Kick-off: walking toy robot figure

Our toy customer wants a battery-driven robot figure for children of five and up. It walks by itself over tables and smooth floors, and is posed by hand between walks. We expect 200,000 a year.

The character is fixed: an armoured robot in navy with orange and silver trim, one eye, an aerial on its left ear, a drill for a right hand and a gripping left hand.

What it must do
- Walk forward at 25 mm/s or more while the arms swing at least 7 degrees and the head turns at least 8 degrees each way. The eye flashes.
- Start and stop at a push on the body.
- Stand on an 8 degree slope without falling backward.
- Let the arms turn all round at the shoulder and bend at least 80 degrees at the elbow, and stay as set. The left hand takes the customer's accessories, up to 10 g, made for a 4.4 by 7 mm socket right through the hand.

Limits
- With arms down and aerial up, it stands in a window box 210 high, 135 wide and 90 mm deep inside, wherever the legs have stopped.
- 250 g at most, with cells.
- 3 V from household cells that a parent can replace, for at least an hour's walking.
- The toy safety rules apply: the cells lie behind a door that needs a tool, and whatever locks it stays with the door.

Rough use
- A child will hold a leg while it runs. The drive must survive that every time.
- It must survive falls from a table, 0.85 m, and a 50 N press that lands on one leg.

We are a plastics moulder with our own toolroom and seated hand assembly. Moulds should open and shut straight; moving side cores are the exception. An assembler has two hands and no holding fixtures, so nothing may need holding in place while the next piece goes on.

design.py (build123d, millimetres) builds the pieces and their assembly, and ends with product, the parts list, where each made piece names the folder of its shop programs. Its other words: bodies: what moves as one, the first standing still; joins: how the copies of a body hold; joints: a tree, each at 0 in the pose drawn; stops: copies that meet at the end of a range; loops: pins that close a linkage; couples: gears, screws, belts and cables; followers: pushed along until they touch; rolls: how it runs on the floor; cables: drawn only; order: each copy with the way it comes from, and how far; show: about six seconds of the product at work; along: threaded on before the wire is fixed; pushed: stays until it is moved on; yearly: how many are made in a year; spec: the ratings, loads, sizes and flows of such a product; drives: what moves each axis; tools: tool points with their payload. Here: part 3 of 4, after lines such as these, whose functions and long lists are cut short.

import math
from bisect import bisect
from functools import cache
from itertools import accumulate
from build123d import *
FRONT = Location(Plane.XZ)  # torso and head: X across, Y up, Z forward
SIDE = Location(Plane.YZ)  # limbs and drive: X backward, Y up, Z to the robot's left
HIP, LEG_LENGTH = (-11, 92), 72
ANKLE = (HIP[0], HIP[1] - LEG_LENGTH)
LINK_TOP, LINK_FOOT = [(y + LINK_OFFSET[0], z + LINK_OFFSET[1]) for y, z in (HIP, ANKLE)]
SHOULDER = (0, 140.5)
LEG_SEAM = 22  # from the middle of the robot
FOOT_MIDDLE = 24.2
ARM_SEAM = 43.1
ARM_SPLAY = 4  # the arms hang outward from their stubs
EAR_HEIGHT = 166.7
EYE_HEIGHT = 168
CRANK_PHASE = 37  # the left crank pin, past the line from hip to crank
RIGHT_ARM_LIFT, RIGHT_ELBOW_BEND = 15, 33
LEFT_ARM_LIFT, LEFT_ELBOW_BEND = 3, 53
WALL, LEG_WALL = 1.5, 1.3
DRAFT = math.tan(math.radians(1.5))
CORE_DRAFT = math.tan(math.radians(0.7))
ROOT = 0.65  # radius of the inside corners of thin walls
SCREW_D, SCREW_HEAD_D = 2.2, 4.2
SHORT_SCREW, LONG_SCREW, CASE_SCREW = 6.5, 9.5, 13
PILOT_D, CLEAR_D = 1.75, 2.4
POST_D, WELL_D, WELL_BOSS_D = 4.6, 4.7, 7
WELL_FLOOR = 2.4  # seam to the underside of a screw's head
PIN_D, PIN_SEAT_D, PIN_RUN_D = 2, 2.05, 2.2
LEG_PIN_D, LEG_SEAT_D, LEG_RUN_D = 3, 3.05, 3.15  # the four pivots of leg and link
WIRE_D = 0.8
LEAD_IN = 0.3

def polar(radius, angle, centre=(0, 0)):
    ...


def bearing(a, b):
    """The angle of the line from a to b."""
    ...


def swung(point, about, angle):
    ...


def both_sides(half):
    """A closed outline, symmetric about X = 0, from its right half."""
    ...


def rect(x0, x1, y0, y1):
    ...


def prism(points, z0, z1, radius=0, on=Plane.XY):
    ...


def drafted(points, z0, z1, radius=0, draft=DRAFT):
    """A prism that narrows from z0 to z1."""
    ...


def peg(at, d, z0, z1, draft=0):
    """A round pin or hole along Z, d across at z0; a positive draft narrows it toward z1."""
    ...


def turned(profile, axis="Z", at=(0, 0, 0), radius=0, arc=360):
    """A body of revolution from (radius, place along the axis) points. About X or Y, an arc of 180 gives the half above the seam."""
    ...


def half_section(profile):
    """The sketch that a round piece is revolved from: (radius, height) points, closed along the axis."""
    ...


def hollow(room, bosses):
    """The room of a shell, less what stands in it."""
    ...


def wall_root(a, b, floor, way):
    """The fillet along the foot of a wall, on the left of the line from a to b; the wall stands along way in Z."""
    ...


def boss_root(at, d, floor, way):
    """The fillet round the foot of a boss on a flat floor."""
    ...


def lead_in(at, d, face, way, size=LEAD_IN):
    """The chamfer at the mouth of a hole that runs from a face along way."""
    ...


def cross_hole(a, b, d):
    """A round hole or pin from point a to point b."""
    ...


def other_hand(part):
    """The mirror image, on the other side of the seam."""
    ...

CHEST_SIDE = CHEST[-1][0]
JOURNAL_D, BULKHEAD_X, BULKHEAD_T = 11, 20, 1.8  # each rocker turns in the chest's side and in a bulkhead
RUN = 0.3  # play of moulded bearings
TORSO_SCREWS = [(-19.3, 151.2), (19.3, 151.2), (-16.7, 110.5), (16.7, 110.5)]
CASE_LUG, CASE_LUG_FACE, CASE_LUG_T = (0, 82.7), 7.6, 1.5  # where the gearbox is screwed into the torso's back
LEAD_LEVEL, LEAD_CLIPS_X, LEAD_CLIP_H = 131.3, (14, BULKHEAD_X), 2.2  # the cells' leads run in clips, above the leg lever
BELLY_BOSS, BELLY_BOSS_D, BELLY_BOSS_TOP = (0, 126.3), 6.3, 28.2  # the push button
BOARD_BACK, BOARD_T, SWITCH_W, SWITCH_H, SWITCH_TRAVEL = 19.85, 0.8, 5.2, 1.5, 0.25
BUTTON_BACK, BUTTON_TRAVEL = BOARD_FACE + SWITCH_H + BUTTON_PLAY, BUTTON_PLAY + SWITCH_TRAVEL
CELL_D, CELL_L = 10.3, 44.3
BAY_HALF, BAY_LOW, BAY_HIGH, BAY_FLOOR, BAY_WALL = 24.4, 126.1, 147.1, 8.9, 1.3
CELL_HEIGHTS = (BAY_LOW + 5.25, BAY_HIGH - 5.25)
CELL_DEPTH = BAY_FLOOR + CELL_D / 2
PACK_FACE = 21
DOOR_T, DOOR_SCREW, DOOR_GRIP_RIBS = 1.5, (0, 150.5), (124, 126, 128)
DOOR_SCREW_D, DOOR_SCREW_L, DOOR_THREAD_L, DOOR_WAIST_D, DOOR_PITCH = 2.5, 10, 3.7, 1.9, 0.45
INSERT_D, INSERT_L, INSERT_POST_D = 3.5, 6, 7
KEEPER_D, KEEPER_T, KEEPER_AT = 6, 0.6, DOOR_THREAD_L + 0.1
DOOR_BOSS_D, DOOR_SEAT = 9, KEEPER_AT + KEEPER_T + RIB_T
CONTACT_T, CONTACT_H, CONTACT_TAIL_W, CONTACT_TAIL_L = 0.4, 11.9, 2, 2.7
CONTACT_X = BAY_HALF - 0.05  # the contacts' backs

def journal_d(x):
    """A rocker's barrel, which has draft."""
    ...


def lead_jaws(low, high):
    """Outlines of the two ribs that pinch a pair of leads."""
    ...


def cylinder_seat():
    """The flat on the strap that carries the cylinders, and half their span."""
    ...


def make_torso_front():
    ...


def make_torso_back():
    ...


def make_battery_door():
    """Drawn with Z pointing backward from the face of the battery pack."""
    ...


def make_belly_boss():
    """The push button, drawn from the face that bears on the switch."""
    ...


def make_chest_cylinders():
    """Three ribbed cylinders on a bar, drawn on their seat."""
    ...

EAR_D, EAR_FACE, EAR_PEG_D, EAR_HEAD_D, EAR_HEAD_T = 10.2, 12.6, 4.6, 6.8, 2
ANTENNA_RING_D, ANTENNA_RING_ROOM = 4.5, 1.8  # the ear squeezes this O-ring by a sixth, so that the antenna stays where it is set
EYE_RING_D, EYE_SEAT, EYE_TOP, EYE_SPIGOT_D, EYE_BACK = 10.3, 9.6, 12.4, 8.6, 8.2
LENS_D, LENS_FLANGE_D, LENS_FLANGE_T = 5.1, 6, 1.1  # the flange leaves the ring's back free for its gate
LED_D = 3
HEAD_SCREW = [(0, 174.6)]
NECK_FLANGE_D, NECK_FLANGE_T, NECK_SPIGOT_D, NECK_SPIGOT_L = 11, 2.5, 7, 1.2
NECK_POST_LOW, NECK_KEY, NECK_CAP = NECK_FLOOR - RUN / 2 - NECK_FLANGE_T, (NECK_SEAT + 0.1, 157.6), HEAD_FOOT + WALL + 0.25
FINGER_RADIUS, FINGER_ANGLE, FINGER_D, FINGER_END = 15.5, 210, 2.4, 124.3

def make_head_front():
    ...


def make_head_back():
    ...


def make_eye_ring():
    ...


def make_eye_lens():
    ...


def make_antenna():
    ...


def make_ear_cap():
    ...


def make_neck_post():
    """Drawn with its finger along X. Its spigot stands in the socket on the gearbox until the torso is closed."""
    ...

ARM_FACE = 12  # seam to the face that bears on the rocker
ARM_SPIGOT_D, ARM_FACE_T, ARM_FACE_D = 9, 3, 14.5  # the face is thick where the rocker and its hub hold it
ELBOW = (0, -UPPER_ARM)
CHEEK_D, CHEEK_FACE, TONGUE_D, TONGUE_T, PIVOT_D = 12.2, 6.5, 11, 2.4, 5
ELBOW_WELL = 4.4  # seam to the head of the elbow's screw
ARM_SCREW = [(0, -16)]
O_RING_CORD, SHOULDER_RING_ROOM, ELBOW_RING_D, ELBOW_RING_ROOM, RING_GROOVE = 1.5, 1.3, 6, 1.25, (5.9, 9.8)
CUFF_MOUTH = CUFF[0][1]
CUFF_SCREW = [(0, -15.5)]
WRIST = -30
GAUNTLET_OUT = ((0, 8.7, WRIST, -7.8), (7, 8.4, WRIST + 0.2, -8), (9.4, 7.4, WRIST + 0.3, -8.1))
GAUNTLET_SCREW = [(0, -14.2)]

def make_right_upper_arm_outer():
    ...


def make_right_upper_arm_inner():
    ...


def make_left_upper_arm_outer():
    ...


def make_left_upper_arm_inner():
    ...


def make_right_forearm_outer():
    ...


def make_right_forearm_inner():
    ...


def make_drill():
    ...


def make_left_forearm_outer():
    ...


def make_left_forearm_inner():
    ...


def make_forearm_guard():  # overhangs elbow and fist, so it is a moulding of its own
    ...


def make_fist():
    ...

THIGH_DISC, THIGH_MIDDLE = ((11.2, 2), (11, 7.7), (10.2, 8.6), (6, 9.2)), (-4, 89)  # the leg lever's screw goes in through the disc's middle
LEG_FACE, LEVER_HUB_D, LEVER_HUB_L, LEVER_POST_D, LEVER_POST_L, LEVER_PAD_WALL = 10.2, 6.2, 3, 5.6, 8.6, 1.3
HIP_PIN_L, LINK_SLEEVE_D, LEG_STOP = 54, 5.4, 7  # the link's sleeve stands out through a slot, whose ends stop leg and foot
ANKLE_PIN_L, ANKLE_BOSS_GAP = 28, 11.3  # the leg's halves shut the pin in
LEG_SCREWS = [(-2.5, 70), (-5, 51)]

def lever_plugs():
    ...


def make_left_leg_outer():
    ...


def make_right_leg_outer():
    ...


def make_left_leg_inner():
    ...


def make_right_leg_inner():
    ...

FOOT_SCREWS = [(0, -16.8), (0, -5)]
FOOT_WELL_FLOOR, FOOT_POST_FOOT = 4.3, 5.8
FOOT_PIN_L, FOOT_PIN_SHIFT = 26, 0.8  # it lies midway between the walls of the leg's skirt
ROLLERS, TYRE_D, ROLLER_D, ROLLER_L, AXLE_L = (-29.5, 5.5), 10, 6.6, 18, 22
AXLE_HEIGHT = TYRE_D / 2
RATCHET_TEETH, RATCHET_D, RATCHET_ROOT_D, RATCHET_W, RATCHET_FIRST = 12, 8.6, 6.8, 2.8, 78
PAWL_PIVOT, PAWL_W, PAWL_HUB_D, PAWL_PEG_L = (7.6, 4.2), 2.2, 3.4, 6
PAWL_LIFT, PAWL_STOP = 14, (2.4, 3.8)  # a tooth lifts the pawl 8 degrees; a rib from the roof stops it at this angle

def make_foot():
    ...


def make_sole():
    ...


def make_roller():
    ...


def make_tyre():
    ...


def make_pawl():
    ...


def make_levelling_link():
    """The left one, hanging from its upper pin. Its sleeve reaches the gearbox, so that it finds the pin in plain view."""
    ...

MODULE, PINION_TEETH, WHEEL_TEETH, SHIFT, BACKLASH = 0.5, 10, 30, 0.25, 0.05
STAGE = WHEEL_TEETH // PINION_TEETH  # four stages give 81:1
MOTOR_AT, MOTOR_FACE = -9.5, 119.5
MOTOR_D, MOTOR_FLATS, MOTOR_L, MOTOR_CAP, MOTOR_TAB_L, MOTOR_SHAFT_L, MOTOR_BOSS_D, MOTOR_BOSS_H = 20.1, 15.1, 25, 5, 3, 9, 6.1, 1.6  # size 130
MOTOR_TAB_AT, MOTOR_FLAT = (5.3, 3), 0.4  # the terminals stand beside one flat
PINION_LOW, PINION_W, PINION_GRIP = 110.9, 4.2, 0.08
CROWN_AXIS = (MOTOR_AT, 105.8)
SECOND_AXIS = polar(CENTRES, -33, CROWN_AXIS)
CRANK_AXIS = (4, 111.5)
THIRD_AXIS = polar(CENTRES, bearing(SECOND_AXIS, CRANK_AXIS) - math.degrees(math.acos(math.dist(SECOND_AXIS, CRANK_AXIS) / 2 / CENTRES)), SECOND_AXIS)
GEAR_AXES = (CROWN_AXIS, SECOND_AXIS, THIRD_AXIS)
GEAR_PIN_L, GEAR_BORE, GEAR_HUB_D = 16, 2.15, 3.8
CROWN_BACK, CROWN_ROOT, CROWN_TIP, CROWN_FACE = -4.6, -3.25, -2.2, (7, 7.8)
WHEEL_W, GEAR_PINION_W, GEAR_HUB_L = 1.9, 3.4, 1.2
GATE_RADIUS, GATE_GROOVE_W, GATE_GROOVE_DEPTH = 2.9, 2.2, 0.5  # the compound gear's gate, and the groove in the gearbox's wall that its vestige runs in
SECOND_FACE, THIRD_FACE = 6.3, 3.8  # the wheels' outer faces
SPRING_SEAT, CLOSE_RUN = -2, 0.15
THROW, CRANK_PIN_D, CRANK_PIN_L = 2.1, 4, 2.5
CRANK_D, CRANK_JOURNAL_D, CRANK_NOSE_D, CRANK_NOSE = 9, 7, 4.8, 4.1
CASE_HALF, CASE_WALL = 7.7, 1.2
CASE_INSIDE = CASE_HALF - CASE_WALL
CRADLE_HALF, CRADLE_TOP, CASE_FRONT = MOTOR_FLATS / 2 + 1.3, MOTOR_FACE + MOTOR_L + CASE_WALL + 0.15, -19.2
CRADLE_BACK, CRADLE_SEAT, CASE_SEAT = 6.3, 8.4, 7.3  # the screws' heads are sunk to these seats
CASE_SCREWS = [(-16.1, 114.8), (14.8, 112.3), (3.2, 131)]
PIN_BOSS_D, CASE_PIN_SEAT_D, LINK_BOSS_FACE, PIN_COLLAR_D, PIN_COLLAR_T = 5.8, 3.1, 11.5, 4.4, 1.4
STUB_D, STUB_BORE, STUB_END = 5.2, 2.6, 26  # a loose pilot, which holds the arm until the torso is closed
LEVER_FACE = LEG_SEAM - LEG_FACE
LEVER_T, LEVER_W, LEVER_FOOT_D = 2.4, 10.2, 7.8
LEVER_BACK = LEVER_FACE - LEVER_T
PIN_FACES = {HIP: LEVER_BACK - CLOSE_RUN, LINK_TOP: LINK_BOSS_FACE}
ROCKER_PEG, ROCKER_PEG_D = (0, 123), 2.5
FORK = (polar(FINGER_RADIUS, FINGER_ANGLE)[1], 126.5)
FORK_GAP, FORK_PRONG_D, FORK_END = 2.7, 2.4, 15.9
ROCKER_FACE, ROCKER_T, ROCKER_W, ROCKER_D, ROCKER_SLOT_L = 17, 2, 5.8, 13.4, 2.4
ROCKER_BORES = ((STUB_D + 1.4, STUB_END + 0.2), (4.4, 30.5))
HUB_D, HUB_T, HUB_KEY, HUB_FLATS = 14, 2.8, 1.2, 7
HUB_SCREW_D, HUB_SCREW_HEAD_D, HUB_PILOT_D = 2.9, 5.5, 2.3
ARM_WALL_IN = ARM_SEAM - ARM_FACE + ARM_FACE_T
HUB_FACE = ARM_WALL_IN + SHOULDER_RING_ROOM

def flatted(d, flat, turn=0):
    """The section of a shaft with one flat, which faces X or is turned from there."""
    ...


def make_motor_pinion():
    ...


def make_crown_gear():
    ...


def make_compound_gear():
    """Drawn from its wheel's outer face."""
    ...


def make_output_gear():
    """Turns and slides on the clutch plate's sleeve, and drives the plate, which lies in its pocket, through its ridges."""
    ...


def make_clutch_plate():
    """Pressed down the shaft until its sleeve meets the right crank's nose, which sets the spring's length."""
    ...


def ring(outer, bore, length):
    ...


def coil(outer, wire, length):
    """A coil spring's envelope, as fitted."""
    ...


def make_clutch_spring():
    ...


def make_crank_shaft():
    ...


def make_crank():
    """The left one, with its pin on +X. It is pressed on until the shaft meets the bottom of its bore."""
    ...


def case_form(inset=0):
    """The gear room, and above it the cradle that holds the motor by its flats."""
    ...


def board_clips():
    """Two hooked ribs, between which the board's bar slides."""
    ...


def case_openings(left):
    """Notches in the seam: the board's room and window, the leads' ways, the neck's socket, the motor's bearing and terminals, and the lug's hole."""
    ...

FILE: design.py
def gear_pin_seats():
    return [peg(at, PIN_SEAT_D - 0.02, GEAR_PIN_L / 2 + 0.1, 0, -CORE_DRAFT) for at in GEAR_AXES]


def leg_pin_seats(grown=0):
    """Closest at the bosses' faces, where the pins bear."""
    return [peg(at, CASE_PIN_SEAT_D + 2 * grown, face, 0, -CORE_DRAFT) for at, face in PIN_FACES.items()]


def gate_groove():
    """Inside the groove the wall stays as a thrust face for the second gear."""
    outer, inner = [peg(SECOND_AXIS, 2 * GATE_RADIUS + side * GATE_GROOVE_W, CASE_INSIDE, CASE_INSIDE + GATE_GROOVE_DEPTH, side * 0.4) for side in (1, -1)]
    return outer - inner


def case_half(left):
    """The left half takes the screws' threads, and carries the trough for the cells' leads."""
    gear_l, socket = WHEEL_W + GEAR_PINION_W + GEAR_HUB_L, NECK_SPIGOT_D / 2 + RUN + WALL
    spacers = {THIRD_AXIS: THIRD_FACE} if left else {CROWN_AXIS: -CROWN_BACK, SECOND_AXIS: gear_l - SECOND_FACE, THIRD_AXIS: gear_l - THIRD_FACE}
    shelf = drafted(rect(-22, MOTOR_AT + 5.2, MOTOR_FACE - CASE_WALL, MOTOR_FACE - 0.1), 0, 10, 0,
                    -CORE_DRAFT) - cross_hole((MOTOR_AT, MOTOR_FACE - 3, 0), (MOTOR_AT, MOTOR_FACE + 1, 0), MOTOR_BOSS_D + 0.1)
    bosses = [*[(at, POST_D, 0) for at in CASE_SCREWS], *[(at, PIN_BOSS_D, PIN_COLLAR_T / 2 + 0.05) for at in PIN_FACES],
              *[(at, GEAR_HUB_D, z + CLOSE_RUN) for at, z in spacers.items()]]
    # The second gear runs too close to the left half's spacer for a fillet there.
    roots = [boss_root(at, d + 2 * CORE_DRAFT * (floor - ROOT - tip), floor, -1) for at, d, tip in (bosses[:-1] if left else bosses)
             for floor in [MOTOR_FLATS / 2 if at[1] > MOTOR_FACE else CASE_INSIDE]]
    under_shelf = MOTOR_FACE - CASE_WALL - CORE_DRAFT * (CASE_INSIDE - ROOT)
    roots.append(wall_root((MOTOR_AT + 5.2, under_shelf), (CASE_FRONT, under_shelf), CASE_INSIDE, -1))
    with BuildPart() as half:
        add(case_form())
        add([peg(at, PIN_BOSS_D, CASE_HALF - 1, face, DRAFT) for at, face in PIN_FACES.items()])
        add([peg(at, PIN_D + 2.4, CASE_HALF - 0.5, GEAR_PIN_L / 2 + 1.1, DRAFT) for at in GEAR_AXES])
        add(turned([(STUB_D / 2 + 0.22, CRADLE_HALF - 0.5), (STUB_D / 2, STUB_END - LEAD_IN), (STUB_D / 2 - LEAD_IN, STUB_END)], at=(*SHOULDER, 0)))
        add(boss_root(SHOULDER, STUB_D + 0.4, CRADLE_HALF, 1))
        add(turned([(socket, CRADLE_TOP - 1), (socket, NECK_POST_LOW - 0.2)], "Y", arc=180))
        add(drafted(rect(CASE_LUG_FACE - CASE_LUG_T, CASE_LUG_FACE - 0.02, CASE_LUG[1] - 2.5, LINK_TOP[1] - 1), 0, 3, 0, CORE_DRAFT))
        add(board_clips())
        if left:
            add([prism(jaw, CRADLE_HALF - 0.5, CRADLE_HALF + LEAD_CLIP_H) for jaw in lead_jaws(MOTOR_AT + 1, 1)])
            add(peg(SECOND_AXIS, 2 * (GATE_RADIUS + CASE_WALL) + GATE_GROOVE_W, CASE_HALF, CASE_HALF + GATE_GROOVE_DEPTH, 1))
            add(gate_groove(), mode=Mode.SUBTRACT)
        add(hollow(case_form(CASE_WALL), [shelf, *[peg(at, d, tip, 12, -CORE_DRAFT) for at, d, tip in bosses], *roots]), mode=Mode.SUBTRACT)
        add([*case_openings(left), peg(CRANK_AXIS, CRANK_JOURNAL_D + CLOSE_RUN, 5, 9), *leg_pin_seats(),
             peg(SHOULDER, STUB_BORE, 5, STUB_END, -CORE_DRAFT), *gear_pin_seats()], mode=Mode.SUBTRACT)
        add([peg(at, PILOT_D + 0.1 if left else CLEAR_D + 0.15, 0, 12, CORE_DRAFT) for at in CASE_SCREWS], mode=Mode.SUBTRACT)
        if not left:
            add([peg(at, WELL_D, case_seat(at), 12, -DRAFT) for at in CASE_SCREWS], mode=Mode.SUBTRACT)
    return half.part


def case_seat(screw):
    return CRADLE_SEAT if screw[1] > MOTOR_FACE else CASE_SEAT


def make_gearbox_left():
    return case_half(True)


def make_gearbox_right():
    return other_hand(case_half(False))


def leg_lever(fork):
    """The left one: plugs into the leg, takes the crank pin in its slot and carries the rocker's peg."""
    line = bearing(HIP, CRANK_AXIS)
    end = polar(THROW, line, CRANK_AXIS)
    prongs = [(FORK[0] + side * (FORK_GAP + FORK_PRONG_D) / 2, FORK[1]) for side in (-1, 1)]
    with BuildPart() as lever:
        with BuildSketch(Plane.XY.offset(LEVER_BACK)):
            for at, d in ((HIP, LEVER_FOOT_D), (THIGH_MIDDLE, LEVER_FOOT_D), (end, LEVER_W)):
                with Locations(at):
                    Circle(d / 2)
            make_hull()
            SlotCenterPoint(((end[0] + ROCKER_PEG[0]) / 2, (end[1] + ROCKER_PEG[1]) / 2), ROCKER_PEG, 5.6)
            if fork:  # turns the neck
                foot = FINGER_END - 1.8
                Polygon((prongs[0][0] - 1, foot - 1.5), (1, 116), (1, foot + 1), (prongs[0][0] - 1, foot + 1), align=None)
                for x, y in prongs:
                    SlotCenterPoint((x, y - 1.5), (x, y), FORK_PRONG_D - 0.3)
            with Locations(CRANK_AXIS):
                SlotCenterToCenter(2 * THROW + 0.4, CRANK_PIN_D + 0.2, rotation=line, mode=Mode.SUBTRACT)
        extrude(amount=LEVER_T)
        add([turned([(d / 2, LEVER_FACE), (d / 2 - CORE_DRAFT * length, LEVER_FACE + length - 0.4), (d / 2 - 0.5, LEVER_FACE + length)], at=(*at, 0))
             for at, d, length in lever_plugs()])
        add(turned([(1.9, LEVER_FACE), (1.75, ROCKER_FACE - 0.3), (ROCKER_PEG_D / 2, ROCKER_FACE - 0.3),
                    (ROCKER_PEG_D / 2, ROCKER_FACE + ROCKER_T + 0.1), (0.9, ROCKER_FACE + ROCKER_T + 0.4)], at=(*ROCKER_PEG, 0)))
        if fork:
            add([peg(at, FORK_PRONG_D, LEVER_BACK, FORK_END, CORE_DRAFT) for at in prongs])
        add([peg(HIP, LEG_RUN_D, LEVER_BACK, LEVER_FACE + LEVER_HUB_L), lead_in(HIP, LEG_RUN_D, LEVER_BACK, 1),
             peg(THIGH_MIDDLE, PILOT_D + 0.08, LEVER_FACE + LEVER_POST_L, LEVER_FACE, CORE_DRAFT)], mode=Mode.SUBTRACT)
    return lever.part


def make_left_leg_lever():
    return leg_lever(False)


def make_right_leg_lever():
    return other_hand(leg_lever(True))


def hub_key(grown=0):
    with BuildSketch() as key:
        Circle(ARM_SPIGOT_D / 2 + grown)
        Rectangle(HUB_FLATS + 2 * grown, HUB_D, mode=Mode.INTERSECT)
    return key.sketch


def rocker_bores(grown=0):
    """The first takes the gearbox's stub, whose end stops the rocker; the second, the point of the hub's screw."""
    return [peg((0, 0), d + 2 * grown, ROCKER_FACE, end + grown, CORE_DRAFT) for d, end in ROCKER_BORES]


def make_rocker():
    """The left one, about the shoulder's axis, with its slot below. Its disc, behind the bulkhead, keeps the arm in the torso."""
    reach, barrel, arm = SHOULDER[1] - ROCKER_PEG[1] + 0.3, ROCKER_FACE + ROCKER_T, ARM_SEAM - ARM_FACE
    with BuildPart() as rocker:
        with BuildSketch(Plane.XY.offset(ROCKER_FACE)):
            Circle(ROCKER_D / 2)
            SlotCenterPoint((0, -(reach + ROCKER_SLOT_L / 2) / 2), (0, 0), ROCKER_W)
            with Locations((0, -reach)):
                SlotCenterToCenter(ROCKER_SLOT_L, ROCKER_PEG_D + 0.2, rotation=90, mode=Mode.SUBTRACT)
        extrude(amount=ROCKER_T)
        revolve(half_section([(journal_d(barrel) / 2, barrel), (JOURNAL_D / 2, arm), (ARM_SPIGOT_D / 2 + 0.05, arm), (ARM_SPIGOT_D / 2, HUB_FACE - 0.1)]))
        extrude(Pos(0, 0, HUB_FACE - 0.1) * hub_key(), HUB_KEY + 0.1)
        add([*rocker_bores(), lead_in((0, 0), ROCKER_BORES[0][0], ROCKER_FACE, 1, 0.5),
             peg((0, 0), HUB_PILOT_D + 0.08, HUB_FACE + HUB_KEY, STUB_END, CORE_DRAFT)], mode=Mode.SUBTRACT)
    return rocker.part


def make_shoulder_hub():
    """Keyed and screwed to the rocker's end; it squeezes the O-ring against the arm."""
    with BuildPart() as hub:
        revolve(half_section([(HUB_D / 2, 0), (HUB_D / 2, HUB_T - 1), (HUB_D / 2 - 1.5, HUB_T)]))
        extrude(hub_key(0.05), HUB_KEY, mode=Mode.SUBTRACT)
        Hole(HUB_SCREW_D / 2 + 0.1)
    return hub.part


def hip_pin_profile():
    """The collar in its middle is shut in between the gearbox's halves; nothing is pressed on it."""
    r, collar = LEG_PIN_D / 2, PIN_COLLAR_T / 2
    half = [(PIN_COLLAR_D / 2, collar), (r, collar), (r, HIP_PIN_L / 2 - 0.8), (r - 0.5, HIP_PIN_L / 2)]
    return [*[(radius, -z) for radius, z in reversed(half)], *half]


def make_hip_pin():
    """The link pin is the same."""
    with BuildPart() as pin:
        revolve(half_section(hip_pin_profile()))
    return pin.part


# ======== Supply ========
# Contacts, board and leads

CELL_SPRING_D, CELL_WIRE, CELL_SPRING_FREE = 5.5, 0.45, 6.5
CONTACT_FACE = CONTACT_X - CONTACT_T
CELL_SPRING_L = 2 * CONTACT_FACE - CELL_L
CONTACT_W, CONTACT_R = 8.9, 0.2
BOARD = [(4.6, -5), (4.6, 5), (5.6, 6), (17.5, 6), (17.5, 15)]  # about the switch: a stem behind the button, and a bar across the motor's cradle
BOARD_CLIP, BOARD_LIP = (9.8, 11.6), 0.8
SWITCH_STEM_D, SWITCH_BODY_H, SWITCH_LEGS = 2, 0.8, (2.9, 1.85)
SOCKETS, POLES, SOCKET_MOUTH = {"eye": -7.4, "motor": -1, "cells": 6.4}, {"eye": 2, "motor": 3, "cells": 4}, 12.4
SOCKET_SIZE, PLUG_SIZE, PLUG_IN, PLUG_PITCH = (2, 4.25, 2.95), (1, 5, 1.8), 3.1, 1  # each pole adds a pitch to the width


def barbed_tail(x):
    """A contact's tail, whose barbs are stitched into the bay's floor."""
    low, barb = BAY_FLOOR - CELL_DEPTH, CONTACT_TAIL_W / 2
    flank = [(barb - 0.45, low), (barb - 0.45, low - 0.6), (barb, low - 0.6), (barb, low - 1.25), (barb - 0.3, low - CONTACT_TAIL_L)]
    return [(x + dx, y) for dx, y in [*[(-dx, y) for dx, y in flank], *flank[::-1]]]


def contact_outline(width, tails):
    low, half = BAY_FLOOR - CELL_DEPTH, width / 2
    return [(half, low), (half, low + CONTACT_H), (-half, low + CONTACT_H), (-half, low), *[point for x in tails for point in barbed_tail(x)]]


def terminal_outline():
    return contact_outline(CONTACT_W, [0])


def bridge_outline():
    pitch = CELL_HEIGHTS[1] - CELL_HEIGHTS[0]
    return contact_outline(pitch + CONTACT_W, [-pitch / 2, pitch / 2])


def make_terminal():
    with BuildPart() as plate:
        with BuildSketch() as blank:
            Polygon(*terminal_outline(), align=None)
            fillet(blank.vertices(), CONTACT_R)
        extrude(amount=CONTACT_T)
    return plate.part


def make_bridge_contact():
    with BuildPart() as plate:
        with BuildSketch() as blank:
            Polygon(*bridge_outline(), align=None)
            fillet(blank.vertices(), CONTACT_R)
        extrude(amount=CONTACT_T)
    return plate.part


def make_cell_spring():
    return coil(CELL_SPRING_D, CELL_WIRE, CELL_SPRING_L)


def make_switch_board():
    with BuildPart() as board:
        with BuildSketch():
            Polygon(*both_sides(BOARD), align=None)
        extrude(amount=BOARD_T)
    return board.part


# ======== Bought parts ========

def make_motor():
    with BuildPart() as motor:
        for less, top, length in ((0, 0, MOTOR_L - MOTOR_CAP), (1, MOTOR_CAP - MOTOR_L, MOTOR_CAP)):  # can and end cap
            with BuildSketch(Plane.XY.offset(top)):
                Circle((MOTOR_D - less) / 2)
                Rectangle(MOTOR_D + 1, MOTOR_FLATS - less, mode=Mode.INTERSECT)
            extrude(amount=-length)
        fillet(motor.faces().sort_by(Axis.Z)[-1].edges(), 0.9)
        add([peg((0, 0), MOTOR_BOSS_D, 0, MOTOR_BOSS_H), peg((0, 0), MOTOR_BOSS_D, -MOTOR_L, -MOTOR_L - MOTOR_TAB_L / 2)])
        add(peg((0, 0), PIN_D + 0.04, -MOTOR_BOSS_H - 1, MOTOR_BOSS_H), mode=Mode.SUBTRACT)
        with Locations(*[(side * MOTOR_TAB_AT[1], MOTOR_TAB_AT[0], -MOTOR_L) for side in (-1, 1)]):
            Box(1.6, 0.4, MOTOR_TAB_L, align=(Align.CENTER, Align.CENTER, Align.MAX))
    return motor.part


def make_motor_shaft():
    flat = MOTOR_FACE - PINION_LOW - PINION_W
    with BuildPart() as shaft:
        with BuildSketch(Plane.XY.offset(flat)):
            Circle(PIN_D / 2)
        extrude(amount=-flat - MOTOR_BOSS_H - 0.9)
        extrude(Pos(0, 0, flat) * flatted(PIN_D, MOTOR_FLAT), MOTOR_SHAFT_L - flat)
    return shaft.part


def make_switch_body():
    with BuildPart() as body:
        Box(SWITCH_W, SWITCH_W, SWITCH_BODY_H, align=(Align.CENTER, Align.CENTER, Align.MIN))
        with GridLocations(2 * SWITCH_LEGS[0], 2 * SWITCH_LEGS[1], 2, 2):
            Box(0.6, 0.5, 0.15, align=(Align.CENTER, Align.CENTER, Align.MIN))
        add(peg((0, 0), SWITCH_STEM_D + 0.1, 0.2, SWITCH_H), mode=Mode.SUBTRACT)
    return body.part


def make_switch_stem():
    with BuildPart() as stem:
        add(peg((0, 0), SWITCH_STEM_D, 0.2 + SWITCH_TRAVEL, SWITCH_H))
    return stem.part


def plug_nose(poles, less=0):
    """The section of a plug, about its middle; the key lets it in one way round only."""
    half, high = (PLUG_SIZE[0] + poles * PLUG_PITCH) / 2 - less, PLUG_SIZE[2] / 2 - less
    return both_sides([(half, -high), (half, high - 0.3), (0.5 - less, high - 0.3), (0.5 - less, high)])


def make_socket(poles):
    """Drawn from its mouth, on the board's face."""
    wide, long, high = SOCKET_SIZE
    with BuildPart() as socket:
        Box(wide + poles * PLUG_PITCH, long, high, align=(Align.CENTER, Align.MAX, Align.MIN))
        add(prism(plug_nose(poles, 0.01), 0, PLUG_IN, on=Plane.XZ.shift_origin((0, 0, high / 2))), mode=Mode.SUBTRACT)
    return socket.part


def make_plug(poles):
    """Drawn in its socket."""
    wide, high = SOCKET_SIZE[0] + poles * PLUG_PITCH, SOCKET_SIZE[2]
    with BuildPart() as plug:
        add(prism(plug_nose(poles), 0, PLUG_IN, on=Plane.XZ.shift_origin((0, 0, high / 2))))
        add(prism(rect(-wide / 2, wide / 2, 0, PLUG_SIZE[1] - PLUG_IN), 0.2, high - 0.2))
    return plug.part


def make_led():
    with BuildPart() as led:
        add(peg((0, 0), LED_D, 1, 5.16))
        fillet(led.edges().group_by(Axis.Z)[-1], LED_D / 2 - 0.05)
        add([peg((0, 0), 3.8, 0, 1), *[prism(rect(x - 0.25, x + 0.25, -0.25, 0.25), -4, 0) for x in (-1.25, 1.25)]])
    return led.part


def make_cell():
    r = CELL_D / 2
    with BuildPart() as cell:
        revolve(half_section([(r - 0.4, 0), (r, 0.5), (r, 42.6), (r - 0.4, 43.1), (1.85, 43.1), (1.85, CELL_L)]))
    return cell.part


def make_door_screw():
    r, waist, tip = DOOR_SCREW_D / 2, DOOR_WAIST_D / 2, -DOOR_SCREW_L
    with BuildPart() as screw:
        revolve(half_section([(r - LEAD_IN, tip), (r, tip + LEAD_IN), (r, tip + DOOR_THREAD_L), (waist, tip + DOOR_THREAD_L), (waist, 0), (2 * r, 0),
                              (2 * r, 0.95), (1.45, 2.1)]))
        add(cross_recess(DOOR_SCREW_D), mode=Mode.SUBTRACT)
    return screw.part


def make_screw_keeper():
    return ring(KEEPER_D, DOOR_SCREW_D, KEEPER_T)


def make_insert():
    return ring(INSERT_D, DOOR_SCREW_D, -INSERT_L)


def make_o_ring(bore):
    with BuildPart() as o_ring:
        Torus((bore + O_RING_CORD) / 2, O_RING_CORD / 2)
    return o_ring.part


@cache
def make_pin(d, length):
    with BuildPart() as pin:
        Cylinder(d / 2, length, align=(Align.CENTER, Align.CENTER, Align.MIN))
        chamfer(pin.edges().filter_by(GeomType.CIRCLE), d / 10)
    return pin.part


def cross_recess(d):
    return [prism(rect(-w, w, -t, t), 0.9, d + 0.5) for w, t in ((d / 2, 0.25), (0.25, d / 2))]


@cache
def make_screw(length, d=SCREW_D, head_d=SCREW_HEAD_D):
    r, head = d / 2, head_d / 2
    with BuildPart() as screw:
        revolve(half_section([(0.1 * d, -length), (r, 0.8 * d - length), (r, 0), (head, 0), (head, 0.48 * d), (0.63 * d, 0.83 * d)]))
        add(cross_recess(d), mode=Mode.SUBTRACT)
    return screw.part



def across(x, at=(0, 0), angle=0):
    """The place of a piece drawn in SIDE: x from the middle, its origin at (backward, up), turned by angle."""
    return SIDE * Location((*at, x), angle)


def swing(about, angle):
    """A turn about an axis that runs across the robot."""
    return Pos(0, *about) * Rot(angle, 0, 0) * Pos(0, -about[0], -about[1])


def meshed(angle, axis, other):
    """How the pinion on the other axis stands to a wheel that is turned by angle."""
    line = bearing(axis, other)
    return line + 180 + 180 / PINION_TEETH - (angle - line) * STAGE


SIDES = {"left": 1, "right": -1}
CRANK_ANGLE = bearing(HIP, CRANK_AXIS) + CRANK_PHASE
THIRD_ANGLE = meshed(CRANK_ANGLE, CRANK_AXIS, THIRD_AXIS)
SECOND_ANGLE = meshed(THIRD_ANGLE, THIRD_AXIS, SECOND_AXIS)
CROWN_ANGLE = meshed(SECOND_ANGLE, SECOND_AXIS, CROWN_AXIS)
PINION_ANGLE = 180 + 180 / PINION_TEETH + (CROWN_ANGLE - 90) * STAGE
CRANK_PIN = {hand: polar(side * THROW, CRANK_ANGLE, CRANK_AXIS) for hand, side in SIDES.items()}
LEG_ANGLE = {hand: bearing(HIP, CRANK_PIN[hand]) - bearing(HIP, CRANK_AXIS) for hand in SIDES}
PEG_AT = {hand: swung(ROCKER_PEG, HIP, LEG_ANGLE[hand]) for hand in SIDES}
ROCKER_ANGLE = {hand: bearing(SHOULDER, PEG_AT[hand]) + 90 for hand in SIDES}
ANKLE_AT = {hand: swung(ANKLE, HIP, LEG_ANGLE[hand]) for hand in SIDES}
FORK_AT = swung(FORK, HIP, LEG_ANGLE["right"])
NECK_ANGLE = 180 - math.degrees(math.asin(FORK_AT[0] / FINGER_RADIUS)) - FINGER_ANGLE
ARM_LIFT = {"left": LEFT_ARM_LIFT, "right": RIGHT_ARM_LIFT}
ELBOW_BEND = {"left": LEFT_ELBOW_BEND, "right": RIGHT_ELBOW_BEND}

LEG = {hand: swing(HIP, LEG_ANGLE[hand]) for hand in SIDES}
LEG_SHELL = {hand: LEG[hand] * across(side * LEG_SEAM) for hand, side in SIDES.items()}
FOOT = {hand: Pos(side * FOOT_MIDDLE, ANKLE_AT[hand][0] - ANKLE[0], ANKLE_AT[hand][1] - ANKLE[1]) for hand, side in SIDES.items()}
OUTWARD = {"left": Rot(0, 0, 0), "right": Rot(0, 180, 0)}  # turns a left-hand piece that is symmetric to the right side
ROCKER = {hand: across(0, SHOULDER, ROCKER_ANGLE[hand]) * OUTWARD[hand] for hand in SIDES}
ARM = {hand: across(side * ARM_SEAM, SHOULDER, -ARM_LIFT[hand]) * Rot(-side * ARM_SPLAY, 0, 0) for hand, side in SIDES.items()}
FOREARM = {hand: ARM[hand] * Location((*ELBOW, 0), -ELBOW_BEND[hand]) for hand in SIDES}
HEAD = Rot(0, 0, NECK_ANGLE) * FRONT
MOTOR = Pos(0, MOTOR_AT, MOTOR_FACE) * Rot(0, 0, 90) * Rot(180, 0, 0)
BOARD_PLACE = FRONT * Pos(*BELLY_BOSS, BOARD_BACK)
SOCKET_PLACE = {name: BOARD_PLACE * Pos(x, SOCKET_MOUTH, BOARD_T) for name, x in SOCKETS.items()}
BACK = Location(Plane((0, 0, 0), x_dir=(-1, 0, 0), z_dir=(0, 1, 0)))  # X across, Y up, Z backward
CONTACT = Location(Plane((0, 0, 0), x_dir=(0, 0, -1), z_dir=(1, 0, 0)))  # Y toward the door, Z to the left

if __name__ == "__main__":
    short_screw, long_screw, case_screw = make_screw(SHORT_SCREW), make_screw(LONG_SCREW), make_screw(CASE_SCREW)
    foot, sole, roller, tyre, pawl, link = make_foot(), make_sole(), make_roller(), make_tyre(), make_pawl(), make_levelling_link()
    compound_gear, crank, rocker, hub, hip_pin = make_compound_gear(), make_crank(), make_rocker(), make_shoulder_hub(), make_hip_pin()
    friction_ring, elbow_ring, hub_screw = make_o_ring(ARM_SPIGOT_D), make_o_ring(ELBOW_RING_D), make_screw(LONG_SCREW, HUB_SCREW_D, HUB_SCREW_HEAD_D)
    terminal, cell, cell_spring = make_terminal(), make_cell(), make_cell_spring()
    inner_screw = lambda hand, at, seat: Pos(*at, -SIDES[hand] * seat) * OUTWARD[hand] * Rot(0, 180, 0)
    rollers = [FOOT[hand] * across(0, (y, AXLE_HEIGHT)) for hand in SIDES for y in ROLLERS]
    low_cell, high_cell = CELL_HEIGHTS
    assembly = Compound(children=[
        FRONT * make_torso_front(),  # Torso front-1
        FRONT * make_torso_back(),  # Torso back-1
        FRONT * Pos(*BELLY_BOSS, BUTTON_BACK) * make_belly_boss(),  # Belly boss-1
        FRONT * cylinder_seat()[0] * make_chest_cylinders(),  # Chest cylinders-1
        BACK * Pos(0, 0, PACK_FACE) * make_battery_door(),  # Battery door-1
        *[BACK * Pos(*at, WELL_FLOOR) * long_screw for at in TORSO_SCREWS],  # Torso screw
        BACK * Pos(*DOOR_SCREW, PACK_FACE + DOOR_SEAT) * make_door_screw(),  # Door screw-1
        BACK * Pos(*DOOR_SCREW, PACK_FACE + KEEPER_AT) * make_screw_keeper(),  # Screw keeper-1
        BACK * Pos(*DOOR_SCREW, PACK_FACE) * make_insert(),  # Door insert-1
        *[Pos(CONTACT_FACE, CELL_DEPTH, z) * CONTACT * terminal for z in CELL_HEIGHTS],  # Terminal
        Pos(-CONTACT_X, CELL_DEPTH, (low_cell + high_cell) / 2) * CONTACT * make_bridge_contact(),  # Bridge contact-1
        Pos(-CONTACT_FACE, CELL_DEPTH, low_cell) * Rot(0, 90, 0) * cell_spring,  # Cell spring-1
        Pos(CONTACT_FACE, CELL_DEPTH, high_cell) * Rot(0, -90, 0) * cell_spring,  # Cell spring-2
        Pos(CELL_SPRING_L - CONTACT_FACE, CELL_DEPTH, low_cell) * Rot(0, 90, 0) * cell,  # Cell-1
        Pos(CONTACT_FACE - CELL_SPRING_L, CELL_DEPTH, high_cell) * Rot(0, -90, 0) * cell,  # Cell-2
        BOARD_PLACE * make_switch_board(),  # Switch board-1
        BOARD_PLACE * Pos(0, 0, BOARD_T) * make_switch_body(),  # Switch-1
        BOARD_PLACE * Pos(0, 0, BOARD_T) * make_switch_stem(),  # Switch stem-1
        SOCKET_PLACE["eye"] * make_socket(POLES["eye"]),  # Socket-1
        SOCKET_PLACE["motor"] * make_socket(POLES["motor"]),  # Three pole socket-1
        SOCKET_PLACE["cells"] * make_socket(POLES["cells"]),  # Four pole socket-1
        SOCKET_PLACE["eye"] * make_plug(POLES["eye"]),  # Plug-1
        SOCKET_PLACE["motor"] * make_plug(POLES["motor"]),  # Three pole plug-1
        SOCKET_PLACE["cells"] * make_plug(POLES["cells"]),  # Four pole plug-1
        SIDE * make_gearbox_left(),  # Gearbox left-1
        SIDE * make_gearbox_right(),  # Gearbox right-1
        *[across(-case_seat(at), at) * OUTWARD["right"] * case_screw for at in CASE_SCREWS],  # Gearbox screw
        FRONT * Pos(*CASE_LUG, CASE_LUG_T - CASE_LUG_FACE) * short_screw,  # Lug screw-1
        MOTOR * make_motor(),  # Motor-1
        Location((0, MOTOR_AT, MOTOR_FACE), PINION_ANGLE) * Rot(180, 0, 0) * make_motor_shaft(),  # Motor shaft-1
        Location((0, MOTOR_AT, PINION_LOW), PINION_ANGLE) * make_motor_pinion(),  # Motor pinion-1
        across(0, CROWN_AXIS, CROWN_ANGLE) * make_crown_gear(),  # Crown gear-1
        across(SECOND_FACE, SECOND_AXIS, SECOND_ANGLE) * compound_gear,  # Compound gear-1
        across(THIRD_FACE, THIRD_AXIS, THIRD_ANGLE) * compound_gear,  # Compound gear-2
        *[across(-GEAR_PIN_L / 2, at) * make_pin(PIN_D, GEAR_PIN_L) for at in GEAR_AXES],  # Gear pin
        across(0, CRANK_AXIS, CRANK_ANGLE) * make_output_gear(),  # Output gear-1
        across(0, CRANK_AXIS, CRANK_ANGLE) * make_clutch_plate(),  # Clutch plate-1

        across(-CASE_INSIDE, CRANK_AXIS) * make_clutch_spring(),  # Clutch spring-1
        across(0, CRANK_AXIS, CRANK_ANGLE) * make_crank_shaft(),  # Crank shaft-1
        *[across(0, CRANK_AXIS, CRANK_ANGLE) * OUTWARD[hand] * crank for hand in SIDES],  # Crank
        across(0, HIP) * hip_pin,  # Hip pin-1
        across(0, LINK_TOP) * hip_pin,  # Link pin-1
        LEG["left"] * SIDE * make_left_leg_lever(),  # Left leg lever-1
        LEG["right"] * SIDE * make_right_leg_lever(),  # Right leg lever-1
        LEG_SHELL["left"] * make_left_leg_outer(),  # Left leg outer-1
        LEG_SHELL["left"] * make_left_leg_inner(),  # Left leg inner-1
        LEG_SHELL["right"] * make_right_leg_outer(),  # Right leg outer-1
        LEG_SHELL["right"] * make_right_leg_inner(),  # Right leg inner-1
        *[LEG_SHELL[hand] * inner_screw(hand, at, WELL_FLOOR) * short_screw for hand in SIDES for at in LEG_SCREWS],  # Leg screw
        *[LEG_SHELL[hand] * Pos(*THIGH_MIDDLE, side * WELL_FLOOR) * OUTWARD[hand] * long_screw for hand, side in SIDES.items()],  # Lever screw
        *[across(side * FOOT_MIDDLE - ANKLE_PIN_L / 2, ANKLE_AT[hand]) * make_pin(LEG_PIN_D, ANKLE_PIN_L)
          for hand, side in SIDES.items()],  # Ankle pin
        *[across(side * FOOT_MIDDLE, LINK_TOP, LEG_ANGLE[hand]) * OUTWARD[hand] * link for hand, side in SIDES.items()],  # Levelling link
        *[FOOT[hand] * foot for hand in SIDES],  # Foot
        *[FOOT[hand] * sole for hand in SIDES],  # Sole
        *[FOOT[hand] * across(-FOOT_PIN_L / 2 - side * FOOT_PIN_SHIFT, LINK_FOOT) * make_pin(LEG_PIN_D, FOOT_PIN_L)
          for hand, side in SIDES.items()],  # Foot pin
        *[FOOT[hand] * Pos(*at, FOOT_WELL_FLOOR) * Rot(180, 0, 0) * short_screw for hand in SIDES for at in FOOT_SCREWS],  # Sole screw
        *[place * roller for place in rollers],  # Roller
        *[place * Pos(0, 0, -AXLE_L / 2) * make_pin(PIN_D, AXLE_L) for place in rollers],  # Axle
        *[place * OUTWARD[hand] * Pos(0, 0, RATCHET_W / 2) * tyre for place in rollers for hand in SIDES],  # Tyre
        *[place * Pos(*PAWL_PIVOT) * pawl for place in rollers],  # Pawl
        *[ROCKER[hand] * rocker for hand in SIDES],  # Rocker
        *[ROCKER[hand] * Pos(0, 0, (ARM_WALL_IN + HUB_FACE) / 2) * friction_ring for hand in SIDES],  # Friction ring
        *[ROCKER[hand] * Pos(0, 0, HUB_FACE) * hub for hand in SIDES],  # Shoulder hub
        *[ROCKER[hand] * Pos(0, 0, HUB_FACE + HUB_T) * hub_screw for hand in SIDES],  # Hub screw
        ARM["left"] * make_left_upper_arm_outer(),  # Left upper arm outer-1
        ARM["left"] * make_left_upper_arm_inner(),  # Left upper arm inner-1
        ARM["right"] * make_right_upper_arm_outer(),  # Right upper arm outer-1
        ARM["right"] * make_right_upper_arm_inner(),  # Right upper arm inner-1
        *[ARM[hand] * inner_screw(hand, ARM_SCREW[0], WELL_FLOOR) * short_screw for hand in SIDES],  # Arm screw
        *[ARM[hand] * inner_screw(hand, ELBOW, ELBOW_WELL) * long_screw for hand in SIDES],  # Elbow screw
        *[ARM[hand] * inner_screw(hand, ELBOW, TONGUE_T + ELBOW_RING_ROOM / 2) * elbow_ring for hand in SIDES],  # Elbow ring
        FOREARM["left"] * make_left_forearm_outer(),  # Left forearm outer-1
        FOREARM["left"] * make_left_forearm_inner(),  # Left forearm inner-1
        FOREARM["left"] * Pos(0, 0, GAUNTLET_OUT[-1][0]) * make_forearm_guard(),  # Forearm guard-1
        FOREARM["left"] * Pos(0, WRIST) * make_fist(),  # Fist-1
        FOREARM["right"] * make_right_forearm_outer(),  # Right forearm outer-1
        FOREARM["right"] * make_right_forearm_inner(),  # Right forearm inner-1
        FOREARM["right"] * Pos(0, CUFF_MOUTH) * Rot(90, 0, 0) * make_drill(),  # Drill-1
        *[FOREARM[hand] * inner_screw(hand, at, WELL_FLOOR) * short_screw for hand, at in zip(SIDES, GAUNTLET_SCREW + CUFF_SCREW)],  # Forearm screw
        Rot(0, 0, NECK_ANGLE + FINGER_ANGLE) * FRONT * make_neck_post(),  # Neck post-1
        HEAD * make_head_front(),  # Head front-1
        HEAD * make_head_back(),  # Head back-1
        HEAD * Pos(0, EYE_HEIGHT) * make_eye_ring(),  # Eye ring-1
        HEAD * Pos(0, EYE_HEIGHT) * make_eye_lens(),  # Eye lens-1
        HEAD * Pos(0, EYE_HEIGHT, EYE_BACK - LENS_FLANGE_T - 1) * make_led(),  # Eye LED-1
        HEAD * make_antenna(),  # Antenna-1
        HEAD * Pos(EAR_FACE - WALL - ANTENNA_RING_ROOM / 2, EAR_HEIGHT) * Rot(0, 90, 0) * make_o_ring(ANTENNA_RING_D),  # Antenna ring-1
        HEAD * make_ear_cap(),  # Ear cap-1
        HEAD * Pos(*HEAD_SCREW[0], -WELL_FLOOR) * Rot(180, 0, 0) * short_screw,  # Head screw-1
    ])


# ======== The product ========

def point_of(place, *point):
    return [round(v, 3) for v in (place * Pos(*point)).position]


def way_of(place, *vector):
    return [round(b - a, 5) for a, b in zip(place.position, (place * Pos(*vector)).position)]


def copies(name, *numbers):
    return [f"{name}-{number}" for number in numbers]


def made(material, finish, *names):
    return {name: {"folder": name.lower().replace(" ", "_"), "material": material, "finish": finish} for name in names}


def bought(part, *names, **words):
    return {name: {"bought": part, **words} for name in names}


def hinge(name, on, moves, place, axis=(1, 0, 0), **words):
    return {"name": name, "type": "hinge", "on": on, "moves": moves, "at": list(place), "axis": list(axis), **words}


def put(names, source=None, travel=20):
    return {"put": [names] if isinstance(names, str) else names, **({"from": list(source), "travel": travel} if source else {})}


def group(name, *steps):
    return {"group": name, "steps": list(steps)}


def door_thread(male, start, end):
    return {"male": male, "d": DOOR_SCREW_D, "pitch": DOOR_PITCH, "from": [0, 0, start], "to": [0, 0, end]}


def lead(finish, *points):
    """A wire through (body, point) places."""
    ways = [Vector(b[1]) - Vector(a[1]) for a, b in zip(points[:1] + points[:-1], points[1:] + points[-1:])]
    return {"d": WIRE_D, "finish": finish, "through": [[body, [round(v, 2) for v in point], [round(v, 3) for v in heading.normalized()]]
                                                       for (body, point), heading in zip(points, ways)]}


NAVY, ORANGE, GREY, SLATE, NATURAL = "#171a38 plastic", "#f2921d plastic", "#6d7072 plastic", "#56536a plastic", "white plastic"
SILVER = "#c4c6c9 paint"
MOTOR_NAME = "small brushed DC motor 130, 3 V, 12000 rpm, knurled D shaft"
SWITCH_NAME = "tactile switch 5.2 x 5.2 x 1.5, surface mount, 1.6 N, 50 mA 12 V"
CONNECTORS = {"eye": ("Socket", "Plug"), "motor": ("Three pole socket", "Three pole plug"), "cells": ("Four pole socket", "Four pole plug")}
LEFT, RIGHT, UP, DOWN, AHEAD, BEHIND = (1, 0, 0), (-1, 0, 0), (0, 0, 1), (0, 0, -1), (0, -1, 0), (0, 1, 0)
ELBOW_RANGE, ANTENNA_SWING, PAWL_RANGE = 90, 126, [-PAWL_LIFT, 1]
NUMBER = {"left": 1, "right": 2}
OUT = {"left": LEFT, "right": RIGHT}
IN = {"left": RIGHT, "right": LEFT}
WHEELS = [(hand, f"{hand} {end}", y, 2 * NUMBER[hand] - 1 + k) for hand in SIDES for k, (end, y) in enumerate(zip(("toe", "heel"), ROLLERS))]
# The ways of the leads from their plugs, all above the linkage
EYE_RUN = ((-7.4, -21.5, 142.9), (-7, -19.1, 145.2), (-5.4, -15, 146.6), (-1.7, -9.5, 146.7), (0, -5.2, 146.5), (0, -2.6, 146.7), (0, -0.5, 148.4))
MOTOR_RUNS = {-1: ((-1.9, -21.6, 142.9), (-1.4, -19.4, 145.3), (0.4, -15.6, 146.8), (3.3, -10.5, 147)),
              1: ((0.1, -21.6, 142.9), (0.5, -19.4, 145.3), (2.4, -16, 146.8))}
CELL_RUNS = {1: ((8, -21.3, 143.1), (8.8, -18.8, 144.8), (9.4, -15.4, 144.1), (9.4, -13.5, 141), (9.4, -13.2, 135.3), (9.4, -12, 132.2)),
             -1: ((5.3, -21.2, 143.4), (7.7, -18.4, 145.3), (9.5, -14.9, 145), (9.4, -12.6, 141.2), (9.4, -12.3, 135.8), (9.4, -11.1, 133))}
TROUGH_RUN = ((9.4, -8), (9.4, -3), (9.4, 3), (10.5, 6), (13.5, 7.1), (17, 7.1), (20.6, 7.1))
HEAD_RUN = ((0.5, 151, 0), (0.45, 153, 0), (0.45, 157, 0), (0.8, 160.5, -1.4), (1.25, 164, -2.4), (1.25, 167, -0.7), (1.25, EYE_HEIGHT, 2.6))
HAND_PIECES = {"left": ["Fist-1", "Forearm guard-1"], "right": ["Drill-1"]}


def limb_bodies(hand):
    n, name = NUMBER[hand], hand.title()
    two = (2 * n - 1, 2 * n)
    return {f"{hand} leg": [f"{name} leg lever-1", f"{name} leg outer-1", f"{name} leg inner-1", *copies("Leg screw", *two), f"Lever screw-{n}",
                            f"Ankle pin-{n}"],
            f"{hand} link": [f"Levelling link-{n}"],
            f"{hand} foot": [f"Foot-{n}", f"Sole-{n}", f"Foot pin-{n}", *copies("Sole screw", *two), *copies("Axle", *two)],
            f"{hand} rocker": [f"Rocker-{n}", f"Friction ring-{n}", f"Shoulder hub-{n}", f"Hub screw-{n}"],
            f"{hand} upper arm": [f"{name} upper arm outer-1", f"{name} upper arm inner-1", f"Arm screw-{n}", f"Elbow screw-{n}", f"Elbow ring-{n}"],
            f"{hand} forearm": [f"{name} forearm outer-1", f"{name} forearm inner-1", f"Forearm screw-{n}", *HAND_PIECES[hand]]}


def limb_joints(hand):
    side, name, bend = SIDES[hand], hand.title(), ELBOW_BEND[hand]
    return [hinge(f"{hand} hip", "torso", f"{hand} leg", (side * LEVER_FACE, *HIP)),
            hinge(f"{hand} link", "torso", f"{hand} link", (side * FOOT_MIDDLE, *LINK_TOP)),
            hinge(f"{hand} ankle", f"{hand} leg", f"{hand} foot", point_of(FOOT[hand], 0, *ANKLE)),
            hinge(f"{hand} arm swing", "torso", f"{hand} rocker", (side * CHEST_SIDE, *SHOULDER)),
            hinge(f"{hand} shoulder", f"{hand} rocker", f"{hand} upper arm", (side * ARM_WALL_IN, *SHOULDER), RIGHT,
                  holds_by=[f"Friction ring-{NUMBER[hand]}", f"{name} upper arm inner-1"]),
            hinge(f"{hand} elbow", f"{hand} upper arm", f"{hand} forearm", point_of(FOREARM[hand], 0, 0), way_of(FOREARM[hand], 0, 0, -1),
                  range=[-bend, ELBOW_RANGE - bend], holds_by=[f"Elbow ring-{NUMBER[hand]}", f"{name} forearm inner-1"])]


def limb_loops(hand):
    side = SIDES[hand]
    slot = lambda slotted, pin, x, point, pivot: {"between": [slotted, pin], "type": "slot", "at": [side * x, *point], "axis": list(LEFT),
                                                  "along": [0, *polar(1, bearing(pivot, point))]}
    return [slot(f"{hand} leg", "crank", LEVER_BACK + LEVER_T / 2, CRANK_PIN[hand], HIP),
            slot(f"{hand} rocker", f"{hand} leg", ROCKER_FACE + ROCKER_T / 2, PEG_AT[hand], SHOULDER),
            {"between": [f"{hand} link", f"{hand} foot"], "at": point_of(FOOT[hand], 0, *LINK_FOOT), "axis": list(LEFT)}]


def arm_steps(hand):
    n, name, out, inward = NUMBER[hand], hand.title(), way_of(ARM[hand], 0, 0, SIDES[hand]), way_of(ARM[hand], 0, 0, -SIDES[hand])
    end, *guard = HAND_PIECES[hand]
    return [group(f"{hand} forearm", put(f"{name} forearm inner-1"), put(end, out), put(f"{name} forearm outer-1", out),
                  put(f"Forearm screw-{n}", inward)),
            group(f"{hand} arm", put(f"Rocker-{n}"), put(f"{name} upper arm inner-1", OUT[hand], 25),
                  *[put(f"{piece}-{n}", OUT[hand]) for piece in ("Friction ring", "Shoulder hub", "Hub screw")],
                  put(f"Elbow ring-{n}", out), put(f"@{hand} forearm", out, 30), put(f"{name} upper arm outer-1", out),
                  put([f"Arm screw-{n}", f"Elbow screw-{n}"], inward), *[put(piece, out) for piece in guard])]


def leg_steps(hand):
    n, name, out, inward = NUMBER[hand], hand.title(), OUT[hand], IN[hand]
    two = (2 * n - 1, 2 * n)
    return [*[group(f"roller {k}", put(f"Roller-{k}"), put(f"Tyre-{2 * k - 1}", LEFT), put(f"Tyre-{2 * k}", RIGHT), put(f"Axle-{k}", LEFT, 25))
              for k in two],
            group(f"{hand} sole", put(f"Sole-{n}"), *[put(f"@roller {k}", UP) for k in two], put(copies("Pawl", *two), UP)),
            group(f"{hand} leg", put(f"Foot-{n}"), put(f"Levelling link-{n}", UP), put([f"Foot pin-{n}", f"Ankle pin-{n}"], out, 35),
                  put(f"@{hand} sole", DOWN), put(copies("Sole screw", *two), DOWN),
                  put(f"{name} leg inner-1", inward, 35), put(f"{name} leg outer-1", out, 35), put(copies("Leg screw", *two), inward))]


def wiring(pole, finish):
    """The three leads of one pole (1 is plus), from their plugs."""
    plug = lambda name, side: point_of(SOCKET_PLACE[name], side * (POLES[name] - 1) * PLUG_PITCH / 2, PLUG_SIZE[1] - PLUG_IN, SOCKET_SIZE[2] / 2)
    fixed = lambda *points: [("torso", point) for point in points]
    tail_x, tail_y, tail_z = CONTACT_FACE - WIRE_D / 2, BAY_FLOOR - CONTACT_TAIL_L + 0.6, CELL_HEIGHTS[pole < 0]
    riser = [(tail_x - 0.9, tail_y + 0.3, LEAD_LEVEL + 1.5), (tail_x, tail_y + 0.3, LEAD_LEVEL + 3.8)] * (pole < 0)
    tab = (MOTOR_TAB_AT[0] - 0.6, MOTOR_AT + pole * MOTOR_TAB_AT[1], MOTOR_FACE + MOTOR_L + MOTOR_TAB_L - 0.5)
    return [lead(finish, *fixed(plug("cells", pole), *CELL_RUNS[pole], *[(*at, LEAD_LEVEL - pole * WIRE_D / 2) for at in TROUGH_RUN], *riser,
                                (tail_x, tail_y, tail_z))),
            lead(finish, *fixed(plug("motor", -pole), *MOTOR_RUNS[-pole], tab)),
            lead(finish, *fixed(plug("eye", -pole), *[(x - pole * PLUG_PITCH / 2, y, z) for x, y, z in EYE_RUN]),
                 *[("head", point_of(HEAD, -pole * x, y, z)) for x, y, z in HEAD_RUN])]


product = {
    "name": "Walking toy robot",
    "yearly": 200000,
    "pieces": {
        **made("ABS", NAVY, "Torso front", "Torso back", "Battery door", "Head front", "Head back", "Forearm guard",
               *[f"{hand} {limb} {half}" for hand in ("Left", "Right") for limb in ("upper arm", "forearm", "leg") for half in ("outer", "inner")]),
        **made("ABS", SILVER, "Belly boss", "Chest cylinders", "Eye ring"),
        **made("ABS", SLATE, "Foot", "Sole"),
        **made("ABS", GREY, "Drill"),
        **made("PVC", GREY, "Fist"),
        **made("PVC", ORANGE, "Antenna", "Ear cap"),
        **made("PC", "#2a2224 plastic", "Eye lens"),
        **made("ABS", NATURAL, "Gearbox left", "Gearbox right"),
        **made("acetal (POM)", NATURAL, "Motor pinion", "Crown gear", "Compound gear", "Output gear", "Clutch plate", "Crank", "Shoulder hub", "Pawl",
               "Roller"),
        **made("acetal (POM)", "black plastic", "Left leg lever", "Right leg lever", "Levelling link", "Rocker", "Neck post"),
        **made("rubber NR", "black rubber", "Tyre"),
        **made("spring steel", "nickel", "Terminal", "Bridge contact", "Cell spring"),
        **made("spring steel", "steel", "Clutch spring"),
        **made("cold-heading steel C10C", "steel", "Crank shaft"),
        **{name: made("bolt steel 23MnB4", "blackened steel", "Hip pin")["Hip pin"] for name in ("Hip pin", "Link pin")},
        **made("FR4", "green", "Switch board"),
        **bought(f"TAPPING {SCREW_D}x{SHORT_SCREW}", *[f"{place} screw" for place in ("Lug", "Leg", "Sole", "Arm", "Forearm", "Head")]),
        **bought(f"TAPPING {SCREW_D}x{LONG_SCREW}", "Torso screw", "Lever screw", "Elbow screw"),
        **bought(f"TAPPING {SCREW_D}x{CASE_SCREW}", "Gearbox screw"),
        **bought(f"TAPPING {HUB_SCREW_D}x{LONG_SCREW}", "Hub screw"),
        **bought(f"captive pan head screw M{DOOR_SCREW_D} x {DOOR_SCREW_L}, thread {DOOR_THREAD_L} long", "Door screw", material="steel",
                 finish="zinc steel", grams=0.5, threads=[door_thread(True, DOOR_THREAD_L - DOOR_SCREW_L, -DOOR_SCREW_L)]),
        **bought(f"threaded retaining washer M{DOOR_SCREW_D} x {KEEPER_D} x {KEEPER_T}", "Screw keeper", material="steel", finish="zinc steel",
                 grams=0.07, threads=[door_thread(False, 0, KEEPER_T)]),
        **bought(f"INSERT M{DOOR_SCREW_D}x{INSERT_L}", "Door insert"),
        **{name: {"bought": f"ISO2338 {d}x{length}"}
           for name, d, length in (("Gear pin", PIN_D, GEAR_PIN_L), ("Axle", PIN_D, AXLE_L), ("Ankle pin", LEG_PIN_D, ANKLE_PIN_L),
                                   ("Foot pin", LEG_PIN_D, FOOT_PIN_L))},
        **bought(f"ORING {ARM_SPIGOT_D}x{O_RING_CORD}", "Friction ring"),
        **bought(f"ORING {ELBOW_RING_D}x{O_RING_CORD}", "Elbow ring"),
        **bought(f"ORING {ANTENNA_RING_D}x{O_RING_CORD}", "Antenna ring"),
        **bought("CELL AAA", "Cell", grams=11.5),
        **bought(f"LED {LED_D}", "Eye LED"),
        **bought(MOTOR_NAME, "Motor", material="steel", finish="zinc steel", grams=16.6),
        **bought(MOTOR_NAME, "Motor shaft", material="steel", finish="steel", grams=0.27),
        **bought(SWITCH_NAME, "Switch", material="pa6", finish="black plastic", grams=0.05),
        **bought(SWITCH_NAME, "Switch stem", material="brass", finish="brass", grams=0.02),
        **{piece: {"bought": part, "material": "pa6", "finish": NATURAL, "grams": round(grams * (POLES[name] + 2), 3)}
           for name, (socket, plug) in CONNECTORS.items()
           for piece, part, grams in ((socket, f"JST SH socket, {POLES[name]} poles, side entry, 1 A 50 V", 0.015),
                                      (plug, f"JST SH plug, {POLES[name]} poles, keyed, 1 A 50 V", 0.01))},
    },
    "bodies": {
        "torso": ["Torso front-1"],
        "rotor": ["Motor shaft-1", "Motor pinion-1"], "crown gear": ["Crown gear-1"], "second gear": ["Compound gear-1"],
        "third gear": ["Compound gear-2"],
        "crank": ["Output gear-1", "Clutch plate-1", "Clutch spring-1", "Crank shaft-1", "Crank-1", "Crank-2"],
        **limb_bodies("left"), **limb_bodies("right"),
        **{f"{name} roller": [f"Roller-{n}", *copies("Tyre", 2 * n - 1, 2 * n)] for _, name, _, n in WHEELS},
        **{f"{name} pawl": [f"Pawl-{n}"] for _, name, _, n in WHEELS},
        "head": ["Neck post-1", "Head front-1", "Head back-1", "Eye ring-1", "Eye lens-1", "Eye LED-1", "Ear cap-1", "Head screw-1"],
        "antenna": ["Antenna-1", "Antenna ring-1"], "button": ["Belly boss-1"], "switch stem": ["Switch stem-1"],
    },
    "joins": [
        ["Chest cylinders-1", "Torso front-1", "glue"], ["Forearm guard-1", "Left forearm outer-1", "glue"],
        ["Eye ring-1", "Head front-1", "glue"], ["Eye lens-1", "Eye ring-1", "glue"], ["Eye LED-1", "Eye lens-1", "glue"],
        ["Door insert-1", "Torso back-1", "press"], ["Screw keeper-1", "Battery door-1", "press"],
        ["Cell spring-1", "Bridge contact-1", "solder"], ["Cell spring-2", "Terminal-2", "solder"], ["Switch-1", "Switch board-1", "solder"],
        *[[contact, "Torso back-1", "press"] for contact in ("Terminal-1", "Terminal-2", "Bridge contact-1")],
        *[join for socket, plug in CONNECTORS.values() for join in ([f"{socket}-1", "Switch board-1", "solder"], [f"{plug}-1", f"{socket}-1", "press"])],
        ["Motor pinion-1", "Motor shaft-1", "press"], *[[hub, "Crank shaft-1", "press"] for hub in ("Clutch plate-1", "Crank-1", "Crank-2")],
        *[[tyre, f"Roller-{n}", "press"] for *_, n in WHEELS for tyre in copies("Tyre", 2 * n - 1, 2 * n)],
    ],
